Hi, I'd like you to design a folding camp table for us: a low one, for people eating on a mat or in beach chairs. Our customers drive to the site and then carry everything the last stretch, so it has to pack small. Many of them will use it in the garden or living room too, so the top should look like furniture. Plan on 20,000 a year. Processes and suppliers are up to you, and it doesn't have to fit anything else we sell.

Open, I want a flat top of at least 500 × 350 mm. It should go down to 310 mm or lower and up to 360 mm or higher. Ground is never level, so each corner must set to any height in between. It should carry 30 kg spread over the top with no more than 5 mm of sag. People push themselves up on it, so allow 250 N straight down over any one leg. With that 30 kg on it, it should also take a 50 N knock at the edge of the top, with the feet at one end or side caught in the grass. And it mustn't fold up when someone picks it up to move it, wherever they grab it.

Packed, it can be one piece or several, none bigger than 450 × 190 × 120 mm, and the lot must weigh under 3.2 kg. Someone else is doing the carry bag. Setting up takes no tools and only ordinary hands: at most 30 N on anything you push and 2.5 N·m on anything you turn. It will see dew, spills, sun and the odd night outside.

**Design reasoning**

**What the loads do to a low table**

With legs 500 mm apart, 300 N spread over a 600 mm top bends the middle by 150 × 250 − 150 × 150 = 15 N·m. The knock is harsher. Caught feet lie 390 mm under the top, so 50 N puts 19.5 N·m into that end. Depending on its direction, this presses a seam shut or tries to fold it. The top therefore needs a firm stop one way and a lock the other. The 250 N lean sets the grip of the height lock.

**Four panels, folded inward**

Two panels of 250 mm break the 190 mm pack limit. Three of 167 mm fit, but give only the minimum of 500 mm; a 600 mm top in three would be 200 mm wide before its hinges. Four panels give 600 × 400 mm in a 170 mm pack. A zigzag fold would put some pivots above the eating surface, so both outer panels fold under their neighbours and the two pairs then close like a book.

The pivots hang below the wood. Hinges flush with the underside would leave no room for leg sockets. A drop of 15 mm at the outer seams leaves a 30 mm gap when folded, enough for sockets 26 mm high. The centre pivot must then hang 2 × 15 + 10 = 40 mm down, and the closed pack is 2 × 40 + 2 × 10 = 100 mm thick. The outer panels are 145 mm wide and the inner ones 155 mm, so the folded edges clear the long centre lugs by 1.5 mm.

**A board that is light, and a little soft**

The top is 10 mm three-ply bamboo, lacquered. At about 0.7 g/cm³ it weighs 1.7 kg, more than half the table. A 12 mm board adds 0.34 kg and takes the total to 3.34 kg, over the limit. The face grain runs along each panel. That leaves the 6 mm core to carry the span, and I pay for it in sag.

**Hinges that pull, edges that push**

Under load the panel edges press together and the rivets pull. At an outer seam the worst knock plus the load gives about 25 N·m; over 20 mm from pivot to mid-edge, shared by two hinges, that is about 620 N each. The leaves are 2 mm S355 strip in its cold-forming grade, S355MC, because they fold at a 2 mm radius along the rolling direction. One leaf serves both sides of a hinge when turned round. Rivet and screw holes are offset by half their play, so everything already bears when the top is flat.

**One slide across each seam**

Without a lock, a table lifted by its middle would drop its ends. At each seam a 5 × 50 mm aluminium slide lies against an inner panel and moves 70 mm, until its flat reaches 63 mm under the next one. Its bent ends serve as grips and as stops. A sprung pip in the nylon guide clicks into a hole at each end of the stroke. Turn-buttons would be simpler, but have less reach to resist 19.5 N·m.

**Legs that come off**

Folding legs could fit: a 35 mm gap would make the pack 110 mm thick. But each leg would need a brace to hold the knock at its root, and would lie where the locks are. Screwed studs need many turns. I use a quarter-turn bayonet. Two lugs climb 3° ramps, which hold by friction, and draw a flange tight against the socket's mouth. Teeth click into sprung pawls so that the wedge cannot work back. The 18 mm spigot has a 4 mm wall; 50 N at one foot, 364 mm below, stresses it to 18,200 / 518 = 35 MPa.

The feet are 50 mm wide, because an empty table tips about their rims. On feet of 25 mm, 29 × 262 / 38 = 200 N on an end would tip it, less than the 250 N of someone pushing up; on these it takes 29 × 274 / 26 = 306 N. Under each tube a ring in the sole carries the load to the ground, and eight ribs stiffen the rim.

**Any height, by a twist**

Spring buttons give steps, and outside clamps stand proud and snag. Inside each 25 mm upper tube, a plug on the 22 mm lower tube carries two opposed spiral lobes that spread a split ring. They rise 1 mm in half a turn at about 4.5 mm radius, a 4° wedge, so the lock stays put. With friction of 0.2, a 2 N·m twist presses each shoe with 2,000 / (2 × 4.5 × 0.27) = 820 N, and two shoes hold 2 × 0.2 × 820 = 330 N. Travel is 120 mm. A bead rolled into the upper tube catches the plug.

**Making 20,000 a year**

- Panels are routed and drilled from bought board. Blind pilots 8 mm deep leave 2 mm of wood above them.
- Leaves and slides come from progressive dies, which ask for one thickness and holes clear of the bends. The leaves are nickel-plated and the slides anodised.
- Sockets, connectors and guides are moulded in PA6-GF30, cored to even walls and drafted. Plugs are acetal, rings PA6, collars and feet sun-stabilised polypropylene.
- Tubes are drawn 6061-T6, sawn, beaded and anodised. Shallow dishes punched at assembly lock the pressed-in ends.

Shoulder rivets, nylon and steel washers and one size of blunt pan-head screw, 3.9 × 9.5 mm, are bought. There are 74 screws.

**Putting it together**

Rivet the leaves in pairs. Lay the panels face down, edges touching, and screw on the hinges and the sockets. Lay in the slides and screw the guides over them. For each leg, spring the ring onto its plug, then press and stake the plug into the lower tube. Snap on the collar, feed the lower tube in from the top, then press and stake the connector and foot. Twist the legs in, check for rocking and slip, then take them off and fold the top.

**Check against the brief**

- Top: met, 600 × 400 mm against 500 × 350 mm.
- Height: met, 280 to 400 mm against 310 to 360 mm, stepless at each leg.
- 30 kg: carried, by estimate: 9 N·m at an outer seam stresses its hinges to 330 × 9 / 25 = 119 MPa, against 355 MPa, and each leg takes 75 N of the 330 N that its lock holds. **Sag: missed** where the feet slide freely, at an estimated 6.5 to 7.3 mm; 3 to 4 mm where they grip. A load all in the middle sags much more.
- 250 N over a leg: to be tested; the sum above meets it at 2 N·m if friction is 0.2. With 30 kg also on the top, that leg sees about 325 N, which leaves no margin.
- 50 N knock: to be tested. I estimate up to 330 MPa beside an outer hinge eye, against 355 MPa yield, and a locked seam good for about 25 N·m. A single caught foot would load one hinge with nearly all of it.
- Lifting: **missed** when the table is hung by a slide's own grip: its 29 N can pull the slide past its click. Held anywhere else, met with every seam locked: the weight bends a seam by at most 29 × 0.3 = 8.7 N·m, against about 25 N·m.
- Pack: met, 400 × 170 × 100 mm against 450 × 190 × 120 mm; each closed leg is 269 mm long and 51 mm across the foot.
- Mass: not settled, about 3.0 kg against 3.2 kg. Board denser than 0.78 g/cm³ would use up the difference, so its density must be agreed with the supplier before release.
- Tools: met, none. Hand force: to be tested; 2 N·m sets the height lock, and I estimate 11 to 17 N at a slide's click. What the bayonet takes to turn, in and out past its pawls, has still to be worked out.
- Weather: to be tested. Lacquer is the board's only seal, and damp nylon is weaker; I put a moist leg root's limit near 90 N at the foot.
- Looks: natural bamboo, for buyers to judge.

Other trade-offs: fully drawn out, the tubes alone overlap by only 37 mm, though 67 mm is engaged counting collar and plug. The legs have no braces. About 306 N on the very end still tips an empty table. Nothing latches the folded pack. That is left to the bag, so please ask its maker whether it will hold the pack shut; if not, the top needs a strap.

**Next**

None of these changes is in the model yet, and all four hold up its release:

1. Height lock: make its grip grow with the load on the leg. Test its grip wet, and its release at 2.5 N·m.
2. Slides: add a catch that holds until pressed.
3. Outer leaves: thicken. One hinge may take 25 / 0.02 = 1,250 N; work out strip, screws and mass.
4. Board: thicken the core and thin the faces, within 10 mm. Work out the sag, hinges included, and the stiffness lost lengthwise.

design.py (build123d, millimetres) builds the pieces and their assembly, and ends with product, the parts list, where each made piece names the folder of its shop programs. Its other words: bodies: what moves as one, the first standing still; joins: how the copies of a body hold; joints: a tree, each at 0 in the pose drawn; stops: copies that meet at the end of a range; followers: pushed along until they touch; order: each copy with the way it comes from, and how far; show: about six seconds of the product at work; set: formed after fitting; limbs: a latch, tab or flap that bends as part of its piece; carries: the load of its use; yearly: how many are made in a year; spec: the ratings, loads, sizes and flows of such a product.

FILE: design.py
"""Four-fold bamboo camping table with twist-in telescoping legs."""
from math import atan, degrees, pi, radians, sqrt, tan

from build123d import *


# The sewn carry bag is packaging and is left out

# Top
LENGTH, WIDTH, HEIGHT = 600, 400, 400
PANEL_T, CORE_T, INNER_W = 10, 6, 155  # three plies: the core runs across the panel and carries the span
OUTER_W, UNDER = LENGTH / 2 - INNER_W, HEIGHT - PANEL_T
CORNER_R, SEAM_R, EDGE_R = 20, 4, 3
SCREW_D, SCREW_L, SCREW_PITCH = 3.9, 9.5, 1.3  # one pan-head screw throughout, blunt, so that its thread runs to the tip
SCREW_HOLE, LEAF_HOLE, PILOT_D, PILOT_DEPTH = 4.3, 4.1, 2.8, 8

# Hinges: each pivot hangs under its seam, and the panel edges are the stop.
# The leaves' holes are set off by half their play, so rivet and screws already bear when the top is flat.
HINGE_Y, OUTER_DROP = 168, 15
CENTRE_DROP = 2 * OUTER_DROP + PANEL_T
CENTRE_EYE_R, OUTER_EYE_R, SHOULDER, SLOPE = 8.5, 6.5, 24, 40
SHEET, TOOL_HOLE, TOOL_HOLE_AT = 2, 2, (-3, -17)
LEAF_GRADE = "S355MC"
RIVET_D, RIVET_HOLE, WASHER_T, END_PLAY = 5, 5.2, 1, 0.3  # both leaves and an M5 nylon washer turn on the rivet's shoulder
TAIL_D, TAIL_WASHER_T = 4, 0.8  # its tail is set over an ISO 7089 M4 washer
LEAF_START, LEAF_RIB, SCREW_LINE, SHEET_R = 1, 8, 9, 3
CENTRE_LEAF_L, CENTRE_LEAF_W, CENTRE_SCREWS = 44, 20, (13, 26, 39)  # it ends short of the folded socket
CENTRE_UPRIGHT_L, TOE_W, TOE_SCREW, RELIEF = 32, 10, 5, 4.5  # a toe puts one end screw on each side of the upright
OUTER_LEAF_L, OUTER_LEAF_W, OUTER_SCREWS = 54, 16, (12, 30, 48)
CENTRE_NECK, OUTER_NECK, NECK_R, HEEL_DROP, HEEL_R = 9.5, 6, 1, 3.5, 6
EYE_X, EYE_Y, HOLE_SET = (RIVET_HOLE - RIVET_D) / 2, (SHEET + WASHER_T) / 2, (SCREW_D - LEAF_HOLE) / 2
RIVET_GRIP, BEND_END = 2 * SHEET + WASHER_T + END_PLAY, -2 * SHEET
JOGGLE_AT, JOGGLE_BEND = (19, -15.5), 25
JOGGLE_LEAN = 20

# Slide locks, one to a seam: the slide runs between upright walls, and a pip on a spring finger
# in the guide's roof clicks into a hole at each end of the stroke
SLIDE_T, SLIDE_W, SLIDE_TRAVEL, SLIDE_GRIP, SLIDE_R = 5, 50, 70, 18, 7.5
GUIDE_T, GUIDE_L, GUIDE_W, GUIDE_PLAY, SIDE_PLAY = 2.5, 64, 76, 0.2, 0.3
GUIDE_INSET, CENTRE_LOCK_Y, GUIDE_SCREWS, GUIDE_SCREW_Y = 37, 85, (-24, 11, 24), 32.5
GUIDE_RIBS, GUIDE_RIB_T, GUIDE_RIB_H = (4.5, 17.5, 30.5), 2, 15  # ribs bridge the end that the slide bears on
FINGER_L, FINGER_W, FINGER_SLOT, PIP_D, PIP_H = 28, 9, 1.5, 6, 1.3
CHANNEL_W, CHANNEL_H, PIP_X = SLIDE_W + 2 * SIDE_PLAY, SLIDE_T + GUIDE_PLAY, -FINGER_W / 2

# Socket and bayonet: the lugs wedge on self-locking ramps and draw the flange against the mouth.
# A tooth on each lug clicks along the notches of a springy pawl, which keeps the wedge from working back.
# It is tight in the middle notch; the other two take up moulding scatter and wear.
LEG_X, LEG_Y, DRAFT = 250, 165, 0.5
SOCKET_H, MOUTH_D, MOUTH_RIM, BOSS_D, WALL, FLANGE_T = 26, 31, 2, 32.4, 2.3, 4
ARM_L, ARM_W, ARM_T, ARM_TURN = 35, 15, 4, 135
SCREW_SEAT_D, SCREW_SEAT_T, FLOOR_T, CORE_R = 8.2, 2, 3, 1.2
SPIGOT_D, SPIGOT_L, SPIGOT_WALL, SPIGOT_PLAY, LEDGE, RAMP = 18, 25, 4, 0.2, 18, 3
LUG_SPAN, LUG_W, LUG_H, LUG_PLAY, LUG_GRIP = 25, 8, 4.5, 1, 0.04
PAWL_R, PAWL_T, PAWL_W, PAWL_L, PAWL_GAP = 12.5, 2.9, 8, 21, 1.7
TOOTH_R, TOOTH_LEAD, TOOTH_BACK, NOTCHES = 13.4, 30, 45, (-10, 0, 10)
BAYONET_TURN, CONNECTOR_SHANK_L = 90, 36

# Legs, square to the top
UPPER_D, LOWER_D, TRAVEL = 25, 22, 120
UPPER_WALL, LOWER_WALL, SLIDING_PLAY, SHANK_L, SHANK_GRIP, LEAD_IN = 0.8, 1, 0.3, 18, 0.06, 0.8
UPPER_BORE, LOWER_BORE = UPPER_D - 2 * UPPER_WALL, LOWER_D - 2 * LOWER_WALL
COLLAR_D, COLLAR_H, COLLAR_R, COLLAR_TAPER = 28.5, 26, 0.6, 0.3
COLLAR_LIP, SNAP_AT, SNAP_DEPTH = 3, 12, 0.4  # the collar snaps into a second, shallower bead
BEAD_AT, BEAD_W, BEAD_DEPTH = 35, 5, 0.55
FOOT_D, FOOT_H, RIM_D, RIM_H, SOLE_R, FOOT_SEAM = 50, 10, 50.5, 5.5, 0.8, 0.4  # an empty table tips about the feet's rims
FLUTES, FLUTE_D, FLUTE_DEPTH = 10, 4, 1
DIMPLE, DIMPLE_AT, DIMPLE_FACING = (2.5, 0.5), 9, -120  # a dimple is (width, depth)
STAKE, STAKE_ROW, STAKE_TURN = (6, 0.75), (6, 13), -45  # these key the shanks, and are shallow enough for hard tube

# Twist lock: two opposed spiral lobes on the plug spread the ring's two shoes against the upper tube.
# Their forces cancel, and the cam is slim, so little of the twist is lost. The tube springs a little oval, which
# keeps up the grip; the plug's flanges clear it. It is tight after TWIST; up to FULL_TWIST is left for scatter and wear.
CAM_D, CAM_RISE, CAM_BORE, TWIST, FULL_TWIST = 8, 1, 4, 75, 135
PLUG_BORE, PLUG_FLANGE, PLUG_CAP, PLUG_PLAY, TAB_ANGLE, TAB_H = 14.4, 3, 2, 0.5, 45, 2
RING_H, RING_WALL, RING_SPLIT, RING_SQUEEZE, RING_PLAY = 22, 1.4, 7, 0.4, 0.3
SHOE_GAP, PAD_W, STRUT_LEAN = 10.6, 3.2, 30

# Heights over the floor; drawn out, the plug's flange rests on the bead
MOUTH_Z, COLLAR_Z = UNDER - SOCKET_H, FOOT_H + TRAVEL
UPPER_Z = COLLAR_Z + COLLAR_LIP
PLUG_Z = UPPER_Z + BEAD_AT + round(BEAD_W / 2 * sqrt(1 - PLUG_PLAY / 2 / BEAD_DEPTH), 1)
UPPER_L, LOWER_L = MOUTH_Z - FLANGE_T - UPPER_Z, PLUG_Z - FOOT_H

# Uprights of the leaves, as (x, z, corner radius) from the seam round to the far end
CENTRE_TIP = CENTRE_DROP + CENTRE_EYE_R
CENTRE_UPRIGHT = [
    (LEAF_START, BEND_END, 0), (LEAF_START, -CENTRE_NECK, NECK_R), (-CENTRE_EYE_R, -CENTRE_NECK - HEEL_DROP, HEEL_R),
    (-CENTRE_EYE_R, -CENTRE_TIP, CENTRE_EYE_R), (CENTRE_EYE_R, -CENTRE_TIP, CENTRE_EYE_R), (CENTRE_EYE_R, -SHOULDER, SHEET_R),
    (CENTRE_EYE_R + (SHOULDER - LEAF_RIB) / tan(radians(SLOPE)), -LEAF_RIB, SHEET_R),
    (CENTRE_UPRIGHT_L, -LEAF_RIB, SHEET_R), (CENTRE_UPRIGHT_L, BEND_END, 0)]
OUTER_TIP = OUTER_DROP + OUTER_EYE_R / tan(radians(90 - SLOPE) / 2)
OUTER_UPRIGHT = [
    (LEAF_START, BEND_END, 0), (LEAF_START, -OUTER_NECK, NECK_R), (-OUTER_EYE_R, -OUTER_NECK - HEEL_DROP, HEEL_R),
    (-OUTER_EYE_R, -OUTER_TIP, OUTER_EYE_R), ((OUTER_TIP - LEAF_RIB) / tan(radians(SLOPE)) - OUTER_EYE_R, -LEAF_RIB, SHEET_R),
    (OUTER_LEAF_L, -LEAF_RIB, SHEET_R), (OUTER_LEAF_L, BEND_END, 0)]

# The centre leaf's flange beyond its upright, as (x, y, corner radius): the bend's relief, then the toe
CENTRE_TOE = [(CENTRE_UPRIGHT_L, RELIEF, 0.4 * SHEET), (CENTRE_UPRIGHT_L + SHEET, RELIEF, 0.4 * SHEET),
              (CENTRE_UPRIGHT_L + SHEET, -TOE_W, SHEET_R), (CENTRE_LEAF_L, -TOE_W, SHEET_R)]

# Middle line of the slide; its bends meet the guide at both ends of the stroke
SLIDE_END = GUIDE_L / 2 + SLIDE_R + SLIDE_T / 2 - sqrt(SLIDE_R**2 - (SLIDE_R - GUIDE_PLAY) ** 2)
SLIDE_LINE = [(-SLIDE_END, -SLIDE_GRIP), (-SLIDE_END, -SLIDE_T / 2),
              (SLIDE_END + SLIDE_TRAVEL, -SLIDE_T / 2), (SLIDE_END + SLIDE_TRAVEL, -SLIDE_GRIP)]

STANDING = (Align.CENTER, Align.CENTER, Align.MIN)
HANGING = (Align.CENTER, Align.CENTER, Align.MAX)


def each(outer, inner):
    return [a * b for a in outer for b in inner]


# Fittings under the right half and their screws; the left half is the same, turned round
HALVES = [Pos(Z=UNDER) * Rot(Z=turn) for turn in (0, 180)]
CENTRE_LEAVES = [Pos(0, y) for y in (-HINGE_Y, HINGE_Y)]
OUTER_LEAVES = [Pos(INNER_W, y) * Rot(Z=turn) for turn in (180, 0) for y in (-HINGE_Y, HINGE_Y)]
CENTRE_LOCK, OUTER_LOCK = Pos(GUIDE_INSET, CENTRE_LOCK_Y) * Rot(Z=180), Pos(X=INNER_W - GUIDE_INSET)
SOCKETS = [Pos(LEG_X, y) * Rot(Z=ARM_TURN) for y in (-LEG_Y, LEG_Y)]
CENTRE_HOLES = [Pos(x, SCREW_LINE) for x in CENTRE_SCREWS] + [Pos(CENTRE_SCREWS[-1], -TOE_SCREW)]
OUTER_HOLES = [Pos(x, EYE_Y + SCREW_LINE) for x in OUTER_SCREWS]
GUIDE_HOLES = [Pos(x, y) for x in GUIDE_SCREWS for y in (-GUIDE_SCREW_Y, GUIDE_SCREW_Y)]
SOCKET_HOLES = PolarLocations(ARM_L, 4).locations
HINGE_SCREWS, SOCKET_SCREWS = each(CENTRE_LEAVES, CENTRE_HOLES) + each(OUTER_LEAVES, OUTER_HOLES), each(SOCKETS, SOCKET_HOLES)
LOCK_SCREWS = each([CENTRE_LOCK, OUTER_LOCK], GUIDE_HOLES)  # the inner panels are drilled alike, and either can take the centre lock
PILOTS = [(at.position.X, at.position.Y) for at in HINGE_SCREWS + LOCK_SCREWS + SOCKET_SCREWS]
INNER_PILOTS = [(x, y) for x, y in PILOTS if x < INNER_W]
OUTER_PILOTS = [(x - INNER_W, y) for x, y in PILOTS if x > INNER_W]


def drafted(height):
    """What the mould's draft takes off a radius over this height."""
    return height * tan(radians(DRAFT))


def rounded(corners):
    """A polygon of (x, y, corner radius)."""
    with BuildSketch() as face:
        Polygon(*[(x, y) for x, y, _ in corners], align=None)
        for x, y, radius in corners:
            if radius:
                fillet(face.vertices().sort_by_distance((x, y, 0))[0], radius)
    return face.sketch


def bent(points, thickness, inside_r=SHEET):
    """The section of a sheet along its middle line."""
    with BuildSketch() as face:
        with BuildLine():
            FilletPolyline(*points, radius=inside_r + thickness / 2)
        trace(line_width=thickness)
    return face.sketch


def dimples(face_d, size, heights, *turns):
    """The dishes that a ball-nosed punch leaves in a round face."""
    (width, depth), run_out = size, 0.1
    ball_r = (width**2 / 4 + depth**2) / (2 * depth)
    with BuildPart() as nose:
        Sphere(ball_r, align=STANDING)
        split(bisect_by=Plane.XY.offset(depth + run_out), keep=Keep.BOTTOM)
    return [Rot(Z=turn) * Pos(face_d / 2 - depth, 0, z) * Rot(Y=90) * nose.part for z in heights for turn in turns]


def panel(width, end_r, pilots):
    end = WIDTH / 2
    with BuildPart() as part:
        with BuildSketch():
            add(rounded([(0, -end, SEAM_R), (width, -end, end_r), (width, end, end_r), (0, end, SEAM_R)]))
        extrude(amount=PANEL_T)
        fillet(part.edges().filter_by(Plane.XY), EDGE_R)
        with Locations(*pilots):
            Cylinder(PILOT_D / 2, PILOT_DEPTH, align=STANDING, mode=Mode.SUBTRACT)
    return part.part


def make_inner_panel():
    return panel(INNER_W, SEAM_R, INNER_PILOTS)


def make_outer_panel():
    return panel(OUTER_W, CORNER_R, OUTER_PILOTS)


def leaf_flange(upright_l, length, width, y, holes, toe=()):
    """The screwed flange and its bend, for an upright whose middle lies at y."""
    with BuildPart() as part:
        with BuildSketch(Plane.YZ.offset(LEAF_START)):
            add(bent([(y + width, -SHEET / 2), (y, -SHEET / 2), (y, BEND_END - 0.5)], SHEET))
        extrude(amount=upright_l - LEAF_START, dir=(1, 0, 0))
        if toe:
            flat = y + 1.5 * SHEET
            with BuildSketch():
                add(rounded([(LEAF_START, flat, 0), (upright_l, flat, 0), *toe, (length, width, 0), (LEAF_START, width, 0)]))
            extrude(amount=SHEET, dir=(0, 0, -1))
        fillet(part.edges().filter_by(Axis.Z).group_by(Axis.Y)[-1], SHEET_R)
        with Locations(*holes), Locations((HOLE_SET, 0)):
            Hole(LEAF_HOLE / 2)
    return part.part


def make_centre_leaf():
    run = EYE_Y / tan(radians(JOGGLE_BEND))
    joggle = Plane((JOGGLE_AT[0], 0, JOGGLE_AT[1]), x_dir=(0, 1, 0), z_dir=Vector(1, 0, 0).rotate(Axis.Y, JOGGLE_LEAN))
    with BuildPart() as part:
        with BuildSketch(Plane.XZ):
            add(rounded(CENTRE_UPRIGHT))
            with Locations((EYE_X, -CENTRE_DROP)):
                Circle(RIVET_HOLE / 2, mode=Mode.SUBTRACT)
            with Locations(TOOL_HOLE_AT):
                Circle(TOOL_HOLE / 2, mode=Mode.SUBTRACT)
        extrude(amount=2 * SHEET, both=True)
        with BuildSketch(joggle):
            add(bent([(0, CENTRE_TIP), (0, run / 2), (EYE_Y, -run / 2), (EYE_Y, -CENTRE_TIP)], SHEET))
        extrude(amount=CENTRE_LEAF_L, both=True, mode=Mode.INTERSECT)
        add(leaf_flange(CENTRE_UPRIGHT_L, CENTRE_LEAF_L, CENTRE_LEAF_W, 0, CENTRE_HOLES, CENTRE_TOE))
    return part.part


def make_outer_leaf():
    with BuildPart() as part:
        with BuildSketch(Plane.XZ.offset(-EYE_Y)):
            add(rounded(OUTER_UPRIGHT))
            with Locations((EYE_X, -OUTER_DROP)):
                Circle(RIVET_HOLE / 2, mode=Mode.SUBTRACT)
        extrude(amount=SHEET / 2, both=True)
        add(leaf_flange(OUTER_LEAF_L, OUTER_LEAF_L, OUTER_LEAF_W, EYE_Y, OUTER_HOLES))
    return part.part


def make_lock_slide():
    with BuildPart() as part:
        with BuildSketch(Plane.XZ):
            add(bent(SLIDE_LINE, SLIDE_T, SLIDE_R))
        extrude(amount=SLIDE_W / 2, both=True)
        fillet(part.edges().filter_by(Axis.X).group_by(Axis.Z)[0], SHEET_R)
        with Locations((PIP_X, 0), (PIP_X + SLIDE_TRAVEL, 0)):
            Hole(PIP_D / 2)
    return part.part


def make_lock_guide():
    roof_w, roof_h = CHANNEL_W + 2 * GUIDE_T, CHANNEL_H + GUIDE_T
    with BuildPart() as part:
        with BuildSketch(Plane.YX), Locations(*[(0, x) for x in GUIDE_RIBS]):
            Rectangle(GUIDE_W - SHEET_R, GUIDE_RIB_T)
        extrude(amount=GUIDE_RIB_H, taper=DRAFT)
        chamfer(part.edges().filter_by(Axis.X).group_by(Axis.Z)[0], GUIDE_RIB_H - 2 * GUIDE_T)
        with BuildSketch(Plane.YX):
            RectangleRounded(GUIDE_W, GUIDE_L, GUIDE_T)
        extrude(amount=GUIDE_T, taper=DRAFT)
        with BuildSketch(Plane.YX):
            Rectangle(roof_w, GUIDE_L)
        extrude(amount=roof_h, taper=DRAFT)
        with BuildSketch(Plane.YX):
            Rectangle(CHANNEL_W, 2 * GUIDE_L)
        extrude(amount=CHANNEL_H, taper=DRAFT, mode=Mode.SUBTRACT)
        with BuildSketch(Plane.XY.offset(-roof_h)):  # the slot round the finger
            with Locations((FINGER_SLOT / 2, 0)):
                SlotCenterToCenter(FINGER_W + FINGER_SLOT, FINGER_SLOT, rotation=90)
            with Locations(((FINGER_SLOT - FINGER_L) / 2, 0)), GridLocations(0, FINGER_W + FINGER_SLOT, 1, 2):
                SlotOverall(FINGER_L + FINGER_SLOT, FINGER_SLOT)
        extrude(amount=GUIDE_T, mode=Mode.SUBTRACT)
        with Locations((PIP_X, 0, -CHANNEL_H)):
            Cone(PIP_D / 2, PIP_D / 2 - PIP_H, PIP_H, align=STANDING)
        with Locations(*GUIDE_HOLES):
            Hole(SCREW_HOLE / 2)
    return part.part


def tooth(tip_r=0):
    """A lug's tooth, or a notch for it: it leads with its gentle flank and holds with its steep one."""
    root = LUG_SPAN / 2 - LUG_PLAY / 4
    lead, back = ((TOOTH_R - root) / tan(radians(flank)) for flank in (TOOTH_LEAD, TOOTH_BACK))
    return rounded([(root, -back, 0), (TOOTH_R, 0, tip_r), (root, lead, 0)])


def pawl_rooms():
    """The windows in the socket's wall, between the gussets of two arms, in which the pawls stand."""
    with BuildPart() as part:
        with BuildSketch(Plane.YX):
            Rectangle(PAWL_W + 2 * PAWL_GAP, 2 * (PAWL_R + PAWL_T + PAWL_GAP))
            Circle(SPIGOT_D / 2 + WALL - 1.5 * drafted(SOCKET_H), mode=Mode.SUBTRACT)
        extrude(amount=SOCKET_H - FLOOR_T, taper=DRAFT)
    return part.part


def make_socket():
    mouth, chamber_r = Plane.XY.offset(-SOCKET_H), BOSS_D / 2 - WALL
    with BuildPart() as ramp:  # half of the inner sleeve, with its ribs, ramp and stop wall
        with BuildSketch(mouth):
            Circle(SPIGOT_D / 2 + WALL)
            with PolarLocations(0, 2, angular_range=180):
                Rectangle(LUG_W + 2 * LUG_PLAY + 2 * WALL, MOUTH_D)
        extrude(amount=SPIGOT_L, taper=DRAFT)
        split(bisect_by=Plane.YZ)
        split(bisect_by=mouth.offset(LEDGE).rotated((RAMP, 0, 0)), keep=Keep.BOTTOM)
        with BuildSketch(mouth):
            with Locations((LUG_W / 2 + LUG_PLAY, SPIGOT_D / 2)):
                Rectangle(WALL, chamber_r - SPIGOT_D / 2, align=Align.MIN)
        extrude(amount=LEDGE + LUG_H, taper=DRAFT)
        Cylinder(chamber_r + WALL / 2, SOCKET_H, align=HANGING, mode=Mode.INTERSECT)
    with BuildPart() as pawl:  # it stands on the floor and bends outward
        with BuildSketch(mouth.offset(FLOOR_T)):
            with Locations((PAWL_R, 0)):
                Rectangle(MOUTH_D, PAWL_W, align=(Align.MIN, Align.CENTER))
            Circle(PAWL_R + PAWL_T, mode=Mode.INTERSECT)
        extrude(amount=PAWL_L, taper=DRAFT)
        for turn in NOTCHES:
            with BuildSketch(mouth.offset(LEDGE - LUG_PLAY).rotated((0, 0, turn))):
                add(tooth())
            extrude(amount=SOCKET_H - LEDGE, taper=-2 * DRAFT, mode=Mode.SUBTRACT)
    with BuildPart() as part:
        with BuildSketch(Plane.YX):  # twin gussets on four arms
            with PolarLocations(0, 2, angular_range=180), GridLocations(0, ARM_W - WALL, 1, 2):
                Rectangle(2 * ARM_L, WALL)
        extrude(amount=SOCKET_H, taper=DRAFT)
        Cone(MOUTH_D / 2 - 0.2, ARM_L + ARM_T, SOCKET_H - MOUTH_RIM, align=HANGING, mode=Mode.INTERSECT)
        with BuildSketch(Plane.YX):
            with PolarLocations(0, 2, angular_range=180):
                SlotCenterToCenter(2 * ARM_L, ARM_W)
        extrude(amount=ARM_T, taper=DRAFT)
        with Locations(Plane.YX.offset(ARM_T)), Locations(*SOCKET_HOLES):
            CounterBoreHole(SCREW_HOLE / 2, SCREW_SEAT_D / 2, ARM_T - SCREW_SEAT_T)
        Cone(MOUTH_D / 2, BOSS_D / 2, SOCKET_H, align=HANGING)
        Cone(chamber_r - drafted(SOCKET_H), chamber_r, SOCKET_H - FLOOR_T, align=HANGING, rotation=(0, 0, 90), mode=Mode.SUBTRACT)
        fillet(part.edges(Select.LAST).sort_by(Axis.Z)[0], CORE_R / 2)
        with PolarLocations(0, 2):
            add(ramp.part)
        add(pawl_rooms(), mode=Mode.SUBTRACT)
        with PolarLocations(0, 2):
            add(pawl.part)
        with BuildSketch(mouth):  # entry slots and bore
            Circle(TOOTH_R + SLIDING_PLAY)
            Rectangle(LUG_W + LUG_PLAY, MOUTH_D, mode=Mode.INTERSECT)
            Circle((SPIGOT_D + SPIGOT_PLAY) / 2)
        extrude(amount=SOCKET_H, taper=DRAFT, mode=Mode.SUBTRACT)
        with Locations(mouth):
            Cone(SPIGOT_D / 2 + CORE_R, SPIGOT_D / 2, CORE_R, align=STANDING, rotation=(0, 0, 90), mode=Mode.SUBTRACT)
    return part.part

def make_connector():
    bottom, shank_r, spigot_r = -FLANGE_T - CONNECTOR_SHANK_L, (UPPER_BORE + SHANK_GRIP) / 2, SPIGOT_D / 2
    tip_r = spigot_r - drafted(SPIGOT_L)
    with BuildPart() as lug:  # tilted like the ramp; the spigot's nose leads it into the bore
        with BuildSketch():
            Circle(LUG_SPAN / 2)
            add(tooth(LEAD_IN / 4))
        extrude(amount=SPIGOT_L)
        with BuildSketch(Plane.YZ), Locations((0, LEDGE - LUG_GRIP)):
            add(rounded([(y, z + y * tan(radians(RAMP)), r) for y, z, r in
                         ((-LUG_W / 2, 0, 0), (LUG_W / 2, 0, 0), (LUG_W / 2, LUG_H, CORE_R), (-LUG_W / 2, LUG_H, CORE_R))]))
        extrude(amount=LUG_SPAN, mode=Mode.INTERSECT)
    with BuildPart() as part:
        with BuildSketch(Plane.XZ):
            add(rounded([(0, bottom, 0), (shank_r, bottom, LEAD_IN), (shank_r, -FLANGE_T, 0), (UPPER_D / 2, -FLANGE_T, 0),
                         (UPPER_D / 2, 0, 0), (spigot_r, 0, CORE_R), (tip_r, SPIGOT_L, LEAD_IN), (0, SPIGOT_L, 0)]))
        revolve(axis=Axis.Z)
        with PolarLocations(0, 2):
            add(lug.part)
        with BuildSketch(Plane.XZ):  # core
            add(rounded([(0, bottom, 0), (shank_r - WALL, bottom, 0), (shank_r - FLOOR_T, -FLOOR_T, CORE_R), (spigot_r - SPIGOT_WALL, -FLOOR_T, CORE_R),
                         (tip_r - SPIGOT_WALL, SPIGOT_L - FLOOR_T, CORE_R), (0, SPIGOT_L - FLOOR_T, 0)]))
        revolve(axis=Axis.Z, mode=Mode.SUBTRACT)
        add(dimples(UPPER_BORE, STAKE, [-FLANGE_T - at for at in STAKE_ROW], STAKE_TURN), mode=Mode.SUBTRACT)
    return part.part


def bead(r, z, depth):
    """The section of a bead that stands inward from a round face."""
    with BuildSketch() as face:
        with BuildLine():
            arc = ThreePointArc((r, z - BEAD_W / 2), (r - depth, z), (r, z + BEAD_W / 2))
            Line(arc @ 0, arc @ 1)
        make_face()
    return face.sketch

def make_upper_tube():
    faces = ((UPPER_BORE, Mode.ADD), (UPPER_D, Mode.SUBTRACT))
    with BuildPart() as part:
        with BuildSketch(Plane.XZ):
            with Locations((UPPER_BORE / 2, 0)):
                Rectangle(UPPER_WALL, UPPER_L, align=Align.MIN)
            for face, mode in faces:
                add([bead(face / 2, SNAP_AT, SNAP_DEPTH), bead(face / 2, BEAD_AT, BEAD_DEPTH)], mode=mode)
        revolve(axis=Axis.Z)
        for face, mode in faces:
            add(dimples(face, STAKE, [UPPER_L - at for at in STAKE_ROW], STAKE_TURN), mode=mode)
    return part.part


def make_lower_tube():
    with BuildPart() as part:
        Cylinder(LOWER_D / 2, LOWER_L, align=STANDING, rotation=(0, 0, 180))
        Cylinder(LOWER_BORE / 2, LOWER_L, align=STANDING, rotation=(0, 0, 180), mode=Mode.SUBTRACT)
        for face, mode in ((LOWER_BORE, Mode.ADD), (LOWER_D, Mode.SUBTRACT)):
            add(dimples(face, DIMPLE, [DIMPLE_AT], 0), mode=mode)
            add(dimples(face, STAKE, STAKE_ROW, 180), mode=mode)  # a leg pushed right in is twisted by its foot
            add(dimples(face, STAKE, [LOWER_L - at for at in STAKE_ROW], 90, 270), mode=mode)
    return part.part


def make_collar():
    lip, seat, outer = (LOWER_D + SLIDING_PLAY) / 2, UPPER_D / 2, COLLAR_D / 2
    rim = seat + COLLAR_TAPER
    with BuildPart() as part:
        with BuildSketch(Plane.XZ):
            Polygon((lip, 0), (outer - COLLAR_TAPER, 0), (outer, COLLAR_H), (rim, COLLAR_H),
                    (seat, COLLAR_LIP), (lip + 2 * drafted(COLLAR_LIP), COLLAR_LIP), align=None)
            add(bead(rim, COLLAR_LIP + SNAP_AT, rim - seat + SNAP_DEPTH))
        revolve(axis=Axis.Z)
        fillet(part.edges().group_by(Axis.Z)[0].sort_by(SortBy.RADIUS)[-1], COLLAR_R)
    return part.part


def make_foot():
    top, shank_r = FOOT_H + SHANK_L, (LOWER_BORE + SHANK_GRIP) / 2
    with BuildPart() as part:
        with BuildSketch(Plane.XZ):
            Polygon((0, 0), (FOOT_D / 2, 0), (RIM_D / 2, RIM_H), (FOOT_D / 2 - FOOT_SEAM, RIM_H), (FOOT_D / 2, RIM_H + 2 * FOOT_SEAM),
                    (FOOT_D / 2 - drafted(FOOT_H), FOOT_H), (shank_r, FOOT_H), (shank_r - drafted(SHANK_L), top), (0, top), align=None)
        revolve(axis=Axis.Z)
        chamfer(part.edges().sort_by(Axis.Z)[-1], LEAD_IN)
        fillet(part.edges().sort_by(Axis.Z)[0], SOLE_R)
        with PolarLocations((RIM_D + FLUTE_D) / 2 - FLUTE_DEPTH, FLUTES, 180 / FLUTES):
            Cone((FLUTE_D + RIM_D - FOOT_D) / 2, FLUTE_D / 2, RIM_H, align=STANDING, mode=Mode.SUBTRACT)
        with Locations((0, 0, FOOT_H)):
            Cone(shank_r - WALL - drafted(SHANK_L), shank_r - WALL, SHANK_L, align=STANDING, mode=Mode.SUBTRACT)
        with BuildSketch():  # ribbed sole, with a ring that stands under the tube
            Circle(FOOT_D / 2 - FLOOR_T)
            with PolarLocations(0, 4, angular_range=180):
                Rectangle(FOOT_D, WALL, mode=Mode.SUBTRACT)
            Circle(LOWER_D / 2, mode=Mode.SUBTRACT)
            Circle(LOWER_D / 2 - WALL)
        extrude(amount=FOOT_H - WALL, taper=DRAFT, mode=Mode.SUBTRACT)
        add(dimples(LOWER_BORE, DIMPLE, [FOOT_H + DIMPLE_AT], 0), mode=Mode.SUBTRACT)
        add(dimples(LOWER_BORE, STAKE, [FOOT_H + at for at in STAKE_ROW], 180), mode=Mode.SUBTRACT)
    return part.part


def tab_sector(radius, angle):
    """The plug's tab, or the notch that it runs in, about the level of the ring's top."""
    with BuildPart() as part:
        with BuildSketch(Plane.XZ.rotated((0, 0, 180 - angle / 2))):
            Rectangle(radius, 2 * TAB_H, align=(Align.MIN, Align.CENTER))
        revolve(axis=Axis.Z, revolution_arc=angle)
    return part.part


def cam():
    """The section of the two lobes, whose steps lie along x."""
    with BuildSketch() as face:
        with BuildLine():
            lobe = Spline(*[Vector(CAM_D / 2 + CAM_RISE * turn / 180, 0).rotate(Axis.Z, -turn) for turn in range(0, 181, 10)])
            Line(lobe @ 1, lobe @ 0)
        add(make_face(), rotation=180)
    return face.sketch


def make_lock_plug():
    flange_r, groove = (UPPER_BORE - PLUG_PLAY) / 2, RING_H + RING_PLAY
    head = PLUG_FLANGE + groove + PLUG_CAP
    with BuildPart() as part:
        Cylinder((LOWER_BORE + SHANK_GRIP) / 2, SHANK_L, align=HANGING)
        Cylinder(flange_r, head, align=STANDING)
        rims = part.edges().filter_by(GeomType.CIRCLE).sort_by(Axis.Z)
        chamfer([rims[0], rims[-1]], LEAD_IN)
        with BuildSketch(Plane.XZ), Locations((0, PLUG_FLANGE), (0, head)):  # groove and end face, drafted from the parting
            Rectangle(UPPER_D, groove, align=(Align.CENTER, Align.MIN))
        extrude(amount=UPPER_D / 2, both=True, taper=-DRAFT, mode=Mode.SUBTRACT)
        with Locations((0, 0, PLUG_FLANGE + groove)):
            add(tab_sector(flange_r - 2 * RING_PLAY, TAB_ANGLE))
        with BuildSketch():
            add(cam())
        extrude(amount=head - LEAD_IN)
        Cone(CAM_BORE / 2, CAM_BORE / 2 - drafted(head), head - PLUG_FLANGE, align=STANDING, mode=Mode.SUBTRACT)
        Cone(PLUG_BORE / 2, PLUG_BORE / 2 - drafted(SHANK_L), SHANK_L, align=HANGING, mode=Mode.SUBTRACT)
        add(dimples(LOWER_BORE, STAKE, [-at for at in STAKE_ROW], 90, 270), mode=Mode.SUBTRACT)
    return part.part


def make_cam_ring():
    free_d = UPPER_BORE + RING_SQUEEZE  # drawn free, on the tightened cam; inside and outside are drafted alike, so the shoes grip evenly
    pad_r = CAM_D / 2 + CAM_RISE * (90 + TWIST - FULL_TWIST / 2) / 180
    with BuildPart() as part:
        Cone(free_d / 2, free_d / 2 + drafted(RING_H), RING_H, align=STANDING)
        chamfer(part.edges().sort_by(Axis.Z)[0], LEAD_IN / 2)
        with BuildSketch():  # the room between the shoes, less the pads that ride on the lobes; a thin bow joins the shoes
            Circle(free_d / 2 - RING_WALL)
            Rectangle(free_d, SHOE_GAP, mode=Mode.INTERSECT)
            Rectangle(free_d, RING_SPLIT, align=(Align.MIN, Align.CENTER))
            Rectangle(PAD_W, free_d, mode=Mode.SUBTRACT)
        extrude(amount=RING_H, taper=-DRAFT, mode=Mode.SUBTRACT)
        with PolarLocations(CAM_RISE / pi, 2):  # each pad has the curve of its lobe
            Cone(pad_r, pad_r + drafted(RING_H), RING_H, 180, align=(Align.CENTER, Align.MIN, Align.MIN), mode=Mode.SUBTRACT)
        with BuildSketch(Plane.XY, -Plane.XY.offset(RING_H)):  # the shoes are cored from both ends, between struts that spread the pads' force
            Circle(free_d / 2 - RING_WALL)
            Rectangle(free_d, SHOE_GAP + 2 * RING_WALL, mode=Mode.SUBTRACT)
            with PolarLocations((CAM_D + CAM_RISE) / 2, 2, 90), Locations(Rot(Z=-STRUT_LEAN), Rot(Z=STRUT_LEAN)):
                Rectangle(free_d, RING_WALL, align=(Align.MIN, Align.CENTER), mode=Mode.SUBTRACT)
        extrude(amount=RING_H / 2, taper=DRAFT, mode=Mode.SUBTRACT)
        with Locations((0, 0, RING_H)):
            add(tab_sector(free_d, FULL_TWIST + TAB_ANGLE), mode=Mode.SUBTRACT)
    return part.part


def make_screw():
    head_r, head_h, crown_r = 3.75, 2.8, 1.6
    with BuildPart() as part:
        with BuildSketch(Plane.XZ):
            Polygon((0, -SCREW_L), (PILOT_D / 2, -SCREW_L), (SCREW_D / 2, SCREW_PITCH - SCREW_L), (SCREW_D / 2, 0),
                    (head_r, 0), (head_r, head_h), (0, head_h), align=None)
        revolve(axis=Axis.Z)
        fillet(part.edges().sort_by(Axis.Z)[-1], crown_r)
    return part.part


def make_rivet():
    head_r, head_h, set_r, set_h, end = 4.4, 3, 3.2, 1.6, -RIVET_GRIP - TAIL_WASHER_T
    with BuildPart() as part:
        with BuildSketch(Plane.XZ):
            with BuildLine():
                shank = Polyline((head_r, 0), (RIVET_D / 2, 0), (RIVET_D / 2, -RIVET_GRIP), (TAIL_D / 2, -RIVET_GRIP), (TAIL_D / 2, end), (set_r, end))
                middle = Line((0, head_h), (0, end - set_h))
                for side in (0, 1):
                    TangentArc(middle @ side, shank @ side, tangent=(1, 0))
            make_face()
        revolve(axis=Axis.Z)
    return part.part


def make_washer(bore=5.3, outside=10, thickness=WASHER_T):
    with BuildPart() as part:
        Cylinder(outside / 2, thickness, align=STANDING)
        Hole(bore / 2)
    return part.part


def make_tail_washer():
    return make_washer(4.3, 9, TAIL_WASHER_T)


def screwed(places, holes, seat):
    return each(each(places, holes), [Pos(Z=-seat) * Rot(X=180)])


SEAMS = {"centre": (0, CENTRE_DROP), "right": (INNER_W, OUTER_DROP), "left": (-INNER_W, OUTER_DROP)}
PIVOTS = [Pos(x, side * HINGE_Y, UNDER - drop) * Rot(X=-90 * side) for x, drop in SEAMS.values() for side in (-1, 1)]
LOCKS = [HALVES[0] * CENTRE_LOCK] + each(HALVES, [OUTER_LOCK])
TOP = {
    "Inner panel": HALVES,
    "Outer panel": each(HALVES, [Pos(X=INNER_W)]),
    "Centre leaf": each(HALVES, CENTRE_LEAVES),
    "Outer leaf": each(HALVES, OUTER_LEAVES),
    "Washer": each(PIVOTS, [Pos(Z=-WASHER_T / 2)]),
    "Rivet": each(PIVOTS, [Pos(Z=RIVET_GRIP / 2)]),
    "Tail washer": each(PIVOTS, [Pos(Z=-RIVET_GRIP / 2 - TAIL_WASHER_T)]),
    "Lock guide": LOCKS,
    "Socket": each(HALVES, SOCKETS),
    "Screw": screwed(HALVES, HINGE_SCREWS, SHEET) + screwed(HALVES, SOCKET_SCREWS, SCREW_SEAT_T) + screwed(LOCKS, GUIDE_HOLES, GUIDE_T),
}
LEGS = [Pos(at.position.X, at.position.Y) for at in TOP["Socket"]]
UPPER_LEGS, LOWER_LEGS = each(LEGS, [Rot(Z=ARM_TURN)]), each(LEGS, [Rot(Z=DIMPLE_FACING)])
RINGS = each(LOWER_LEGS, [Pos(Z=PLUG_Z + PLUG_FLANGE) * Rot(Z=FULL_TWIST / 2 - TWIST)])

if __name__ == "__main__":
    inner_panel, outer_panel = make_inner_panel(), make_outer_panel()
    centre_leaf, outer_leaf, washer, rivet = make_centre_leaf(), make_outer_leaf(), make_washer(), make_rivet()
    tail_washer, guide, slide, screw = make_tail_washer(), make_lock_guide(), make_lock_slide(), make_screw()
    socket, connector, upper_tube, collar = make_socket(), make_connector(), make_upper_tube(), make_collar()
    ring, plug, lower_tube, foot = make_cam_ring(), make_lock_plug(), make_lower_tube(), make_foot()
    assembly = Compound(children=[
        *[at * inner_panel for at in TOP["Inner panel"]],  # Inner panel
        *[at * outer_panel for at in TOP["Outer panel"]],  # Outer panel
        *[at * centre_leaf for at in TOP["Centre leaf"]],  # Centre leaf
        *[at * outer_leaf for at in TOP["Outer leaf"]],  # Outer leaf
        *[at * washer for at in TOP["Washer"]],  # Washer
        *[at * rivet for at in TOP["Rivet"]],  # Rivet
        *[at * tail_washer for at in TOP["Tail washer"]],  # Tail washer
        *[at * guide for at in LOCKS],  # Lock guide
        *[at * slide for at in LOCKS],  # Lock slide
        *[at * socket for at in TOP["Socket"]],  # Socket
        *[at * screw for at in TOP["Screw"]],  # Screw
        *[at * Pos(Z=MOUTH_Z) * connector for at in UPPER_LEGS],  # Connector
        *[at * Pos(Z=UPPER_Z) * upper_tube for at in UPPER_LEGS],  # Upper tube
        *[at * Pos(Z=COLLAR_Z) * collar for at in UPPER_LEGS],  # Collar
        *[at * ring for at in RINGS],  # Cam ring
        *[at * Pos(Z=PLUG_Z) * plug for at in LOWER_LEGS],  # Lock plug
        *[at * Pos(Z=FOOT_H) * lower_tube for at in LOWER_LEGS],  # Lower tube
        *[at * foot for at in LOWER_LEGS],  # Foot
    ])

UP, DOWN, FOUR = [0, 0, 1], [0, 0, -1], (1, 2, 3, 4)
GREY, LIGHT_GREY, CHAMPAGNE = "#9fa19b plastic", "#bcbdbc plastic", "#a8a08a anodised aluminium"
FOLDED = 180 + degrees(atan((2 * OUTER_DROP - SOCKET_H) / (LEG_X - INNER_W + MOUTH_D / 2)))  # the sockets meet the inner panel
FINGER_SWING, PAWL_SWING = 3.3, 2.7  # how far the detents bend, in degrees
DRAWN_OUT, TAKEN_AWAY = 100, 580


def made(name, material, finish, **more):
    return {name: {"folder": name.lower().replace(" ", "_"), "material": material, "finish": finish, **more}}


def copies(name):
    places = LOCKS if name == "Lock slide" else TOP.get(name, LEGS)
    return [f"{name}-{n + 1}" for n in range(len(places))]


def put(names, way, travel=30):
    return {"put": names, "from": way, "travel": travel}


def all_four(joint, value):
    return {joint.format(n): value for n in FOUR}


def taken_away(*legs):
    return {f"leg {n}.{move}": value for n in legs for move, value in (("turn", BAYONET_TURN), ("slide", TAKEN_AWAY))}


def detent(name, pair, at, root, length, width, depth, swing):
    """A finger of the pair's first copy, which stands on the plane root; the second copy bends it toward the plane's x."""
    room, hinge = (root * Box(depth, width, length, align=STANDING)).bounding_box(), at * root.location
    limbs.append({"name": name, "of": pair[0], "box": [room.min, room.max], "at": hinge.position, "axis": hinge.y_axis.direction, "range": [0, swing]})
    followers.append({"joint": name, "between": [name, pair[1]], "toward": -1})


# The top: each fitting moves with the panel that it lies under
bodies, joins, joints, stops, limbs, followers = {}, [], [], [], [], []
for name, places in TOP.items():
    for copy, at in zip(copies(name), places):
        x = (at * Pos(X=LEAF_START)).position.X
        bodies.setdefault(("right" if x > 0 else "left") + (" outer" if abs(x) > INNER_W else " inner"), []).append(copy)

UNLOCKED = {f"lock {n + 1}": SLIDE_TRAVEL for n in range(len(LOCKS))}
FREE = UNLOCKED | all_four("leg {}.turn", BAYONET_TURN) | all_four("leg {}.slide", DRAWN_OUT)
ENDS_IN = {"right fold": 180, "left fold": 180}
for seam, on, moves, panels, lock, end, meet, after in (
    ("centre", "right inner", "left inner", ["Inner panel-1", "Inner panel-2"], 1, 180, copies("Outer panel"), FREE | ENDS_IN),
    ("right", "right inner", "right outer", ["Inner panel-1", "Outer panel-1"], 2, FOLDED, ["Socket-1", "Inner panel-1"], UNLOCKED | taken_away(1, 2)),
    ("left", "left inner", "left outer", ["Inner panel-2", "Outer panel-2"], 3, FOLDED, ["Socket-3", "Inner panel-2"], UNLOCKED | taken_away(3, 4)),
):
    x, drop = SEAMS[seam]
    joints.append({"name": f"{seam} fold", "type": "hinge", "on": on, "moves": moves, "at": [x, 0, UNDER - drop],
                   "axis": [0, 1 if x > 0 else -1, 0], "range": [0, end], "after": after, "lifted": True,
                   "holds_by": [f"Lock slide-{lock}", panels[1]]})
    stops += [{"joint": f"{seam} fold", "at": 0, "between": panels}, {"joint": f"{seam} fold", "at": end, "between": meet}]

for n, at in enumerate(LOCKS, 1):
    pair = [f"Lock guide-{n}", f"Lock slide-{n}"]
    bodies[f"slide {n}"] = pair[1:]
    joints.append({"name": f"lock {n}", "type": "slide", "on": "right inner" if at.position.X > 0 else "left inner", "moves": f"slide {n}",
                   "at": at.position, "axis": -at.x_axis.direction, "range": [0, SLIDE_TRAVEL], "holds_by": pair})
    stops += [{"joint": f"lock {n}", "at": end, "between": pair} for end in (0, SLIDE_TRAVEL)]
    root = Plane((FINGER_SLOT - FINGER_L, 0, -CHANNEL_H - GUIDE_T / 2), x_dir=DOWN, z_dir=(1, 0, 0))
    detent(f"finger {n}", pair, at, root, FINGER_L - FINGER_SLOT / 2, FINGER_W + FINGER_SLOT, GUIDE_T + 3 * PIP_H, FINGER_SWING)

order = [put([copy], DOWN) for copy in copies("Inner panel") + copies("Outer panel")]
for n, (kind, inside, outside) in enumerate((("Centre", 1, 4), ("Centre", 3, 2), ("Outer", 3, 1), ("Outer", 2, 4), ("Outer", 6, 8), ("Outer", 7, 5)), 1):
    stack = (f"Tail washer-{n}", f"{kind} leaf-{inside}", f"Washer-{n}", f"{kind} leaf-{outside}", f"Rivet-{n}")
    order += [{"group": f"hinge {n}", "steps": [put([copy], PIVOTS[n - 1].z_axis.direction) for copy in stack]}, put([f"@hinge {n}"], DOWN)]
order += [put(copies(name), DOWN) for name in ("Socket", "Lock slide", "Lock guide", "Screw")]

# The legs: each twists into a socket of an outer panel, and is taken away before that panel folds
for n, at in zip(FOUR, LEGS):
    socket, connector, upper, collar, ring, plug, lower, foot = (
        f"{name}-{n}" for name in ("Socket", "Connector", "Upper tube", "Collar", "Cam ring", "Lock plug", "Lower tube", "Foot"))
    mouth, lock = at.position + (0, 0, MOUTH_Z), at.position + (0, 0, PLUG_Z)
    bodies |= {f"upper leg {n}": [connector, upper, collar], f"ring {n}": [ring], f"lower leg {n}": [plug, lower, foot]}
    joins += [[upper, connector, "stake"], [collar, upper, "snap"], [lower, plug, "stake"], [lower, foot, "stake"]]
    joints += [
        {"name": f"leg {n}", "type": "turn-slide", "on": "right outer" if mouth.X > 0 else "left outer", "moves": f"upper leg {n}",
         "at": mouth, "axis": DOWN, "range": {"turn": [0, BAYONET_TURN], "slide": [0, TAKEN_AWAY]}, "after": {f"leg {n}.turn": BAYONET_TURN},
         "comes_out": True, "lifted": True, "holds_by": [connector, socket]},  # a slack or worn pair turns up to 30 degrees further
        {"name": f"height {n}", "type": "slide", "on": f"upper leg {n}", "moves": f"ring {n}", "at": lock, "axis": UP,
         "range": [0, TRAVEL], "after": {f"twist {n}": TWIST}, "lifted": True, "holds_by": [ring, upper]},
        {"name": f"twist {n}", "type": "hinge", "on": f"ring {n}", "moves": f"lower leg {n}", "at": lock, "axis": DOWN,
         "range": [TWIST - FULL_TWIST, TWIST], "holds_by": [plug, ring]}]  # only a slack or worn lock turns past 0
    stops += [{"joint": f"leg {n}.turn", "at": 0, "between": [connector, socket]},
              *[{"joint": f"twist {n}", "at": end, "between": [plug, ring]} for end in (TWIST - FULL_TWIST, TWIST)],
              {"joint": f"height {n}", "at": 0, "between": [plug, upper]},
              {"joint": f"height {n}", "at": TRAVEL, "between": [foot, collar]}]
    for letter, side in (("a", 1), ("b", -1)):
        root = Plane((side * (PAWL_R + PAWL_T / 2), 0, FLOOR_T + 0.1 - SOCKET_H), x_dir=(side, 0, 0), z_dir=UP)
        detent(f"pawl {n}{letter}", [socket, connector], TOP["Socket"][n - 1], root, PAWL_L, PAWL_W + PAWL_GAP, PAWL_T + PAWL_GAP, PAWL_SWING)
    order += [{"group": f"lower leg {n}", "steps": [put([plug], UP), put([ring], -RINGS[n - 1].x_axis.direction), put([lower], DOWN)]},
              {"group": f"leg {n}", "steps": [put([upper], UP), put([collar], DOWN), put([f"@lower leg {n}"], UP, UPPER_L + TRAVEL + FOOT_H),
                                              put([connector], UP, CONNECTOR_SHANK_L + FLANGE_T), put([foot], DOWN)]},
              put([f"@leg {n}"], DOWN) | {"turn": {"at": mouth, "axis": DOWN, "angle": BAYONET_TURN}}]

product = {
    "name": "Four-fold bamboo camping table",
    "yearly": 20000,
    "pieces": {
        **made("Inner panel", "bamboo", "bamboo"),  # both panels are three-ply board with a crossed core and waterproof glue
        **made("Outer panel", "bamboo", "bamboo"),
        **made("Centre leaf", "structural steel S355", "nickel"),
        **made("Outer leaf", "structural steel S355", "nickel"),
        **made("Lock slide", "aluminium 5052-H32", "anodised aluminium"),
        **made("Lock guide", "PA6-GF30", GREY),
        **made("Socket", "PA6-GF30", GREY),
        **made("Connector", "PA6-GF30", GREY),
        **made("Upper tube", "aluminium 6061-T6", CHAMPAGNE, set=True),  # only the dimples are set; the beads are rolled before anodising
        **made("Lower tube", "aluminium 6061-T6", CHAMPAGNE, set=True),
        **made("Collar", "PP", LIGHT_GREY),  # collar and foot take a grade that is stabilised against sunlight
        **made("Foot", "PP", LIGHT_GREY),
        **made("Lock plug", "acetal (POM)", "white plastic"),
        **made("Cam ring", "PA6", "black plastic", flexible=True),
        "Rivet": {"bought": f"shoulder rivet {RIVET_D}x{RIVET_GRIP}, tail {TAIL_D}", "material": "cold-heading steel C10C", "finish": "zinc steel", "set": True},
        "Washer": {"bought": f"NYLON M{RIVET_D}"},
        "Tail washer": {"bought": f"ISO7089 M{TAIL_D}"},
        "Screw": {"bought": f"pan-head tapping screw {SCREW_D}x{SCREW_L}, blunt tip, cross recess", "material": "case-hardening steel 16MnCr5", "finish": "zinc steel",
                  "threads": [{"male": True, "d": SCREW_D, "pitch": -SCREW_PITCH, "from": [0, 0, 0], "to": [0, 0, -SCREW_L]}]},
    },
    "bodies": bodies, "joins": joins, "joints": joints, "stops": stops, "limbs": limbs, "followers": followers, "order": order,
    "carries": [{"on": copies("Inner panel") + copies("Outer panel"), "newtons": 300}],
    "spec": {"size": [LENGTH, WIDTH, HEIGHT], "grams": 3000,
             "loads": [{"on": "Outer panel-1", "newtons": 250, "way": DOWN, "at": [LEG_X, -LEG_Y, HEIGHT]},
                       {"joint": "twist 1", "newton_metres": 2}]},
    "show": [
        {"move": all_four("twist {}", TWIST), "seconds": 0.5},
        {"move": all_four("height {}", TRAVEL), "seconds": 1},
        {"move": all_four("twist {}", 0), "seconds": 0.4},
        {"move": all_four("leg {}.turn", BAYONET_TURN), "seconds": 0.4},
        {"move": FREE, "seconds": 0.7},
        {"move": taken_away(1, 2), "seconds": 0.3},
        {"move": {"right fold": 180}, "seconds": 0.9},
        {"move": FREE | taken_away(3, 4), "seconds": 0.3},
        {"move": {"left fold": 180}, "seconds": 0.9},
        {"move": FREE | {"centre fold": 180}, "seconds": 1.3},
    ],
}
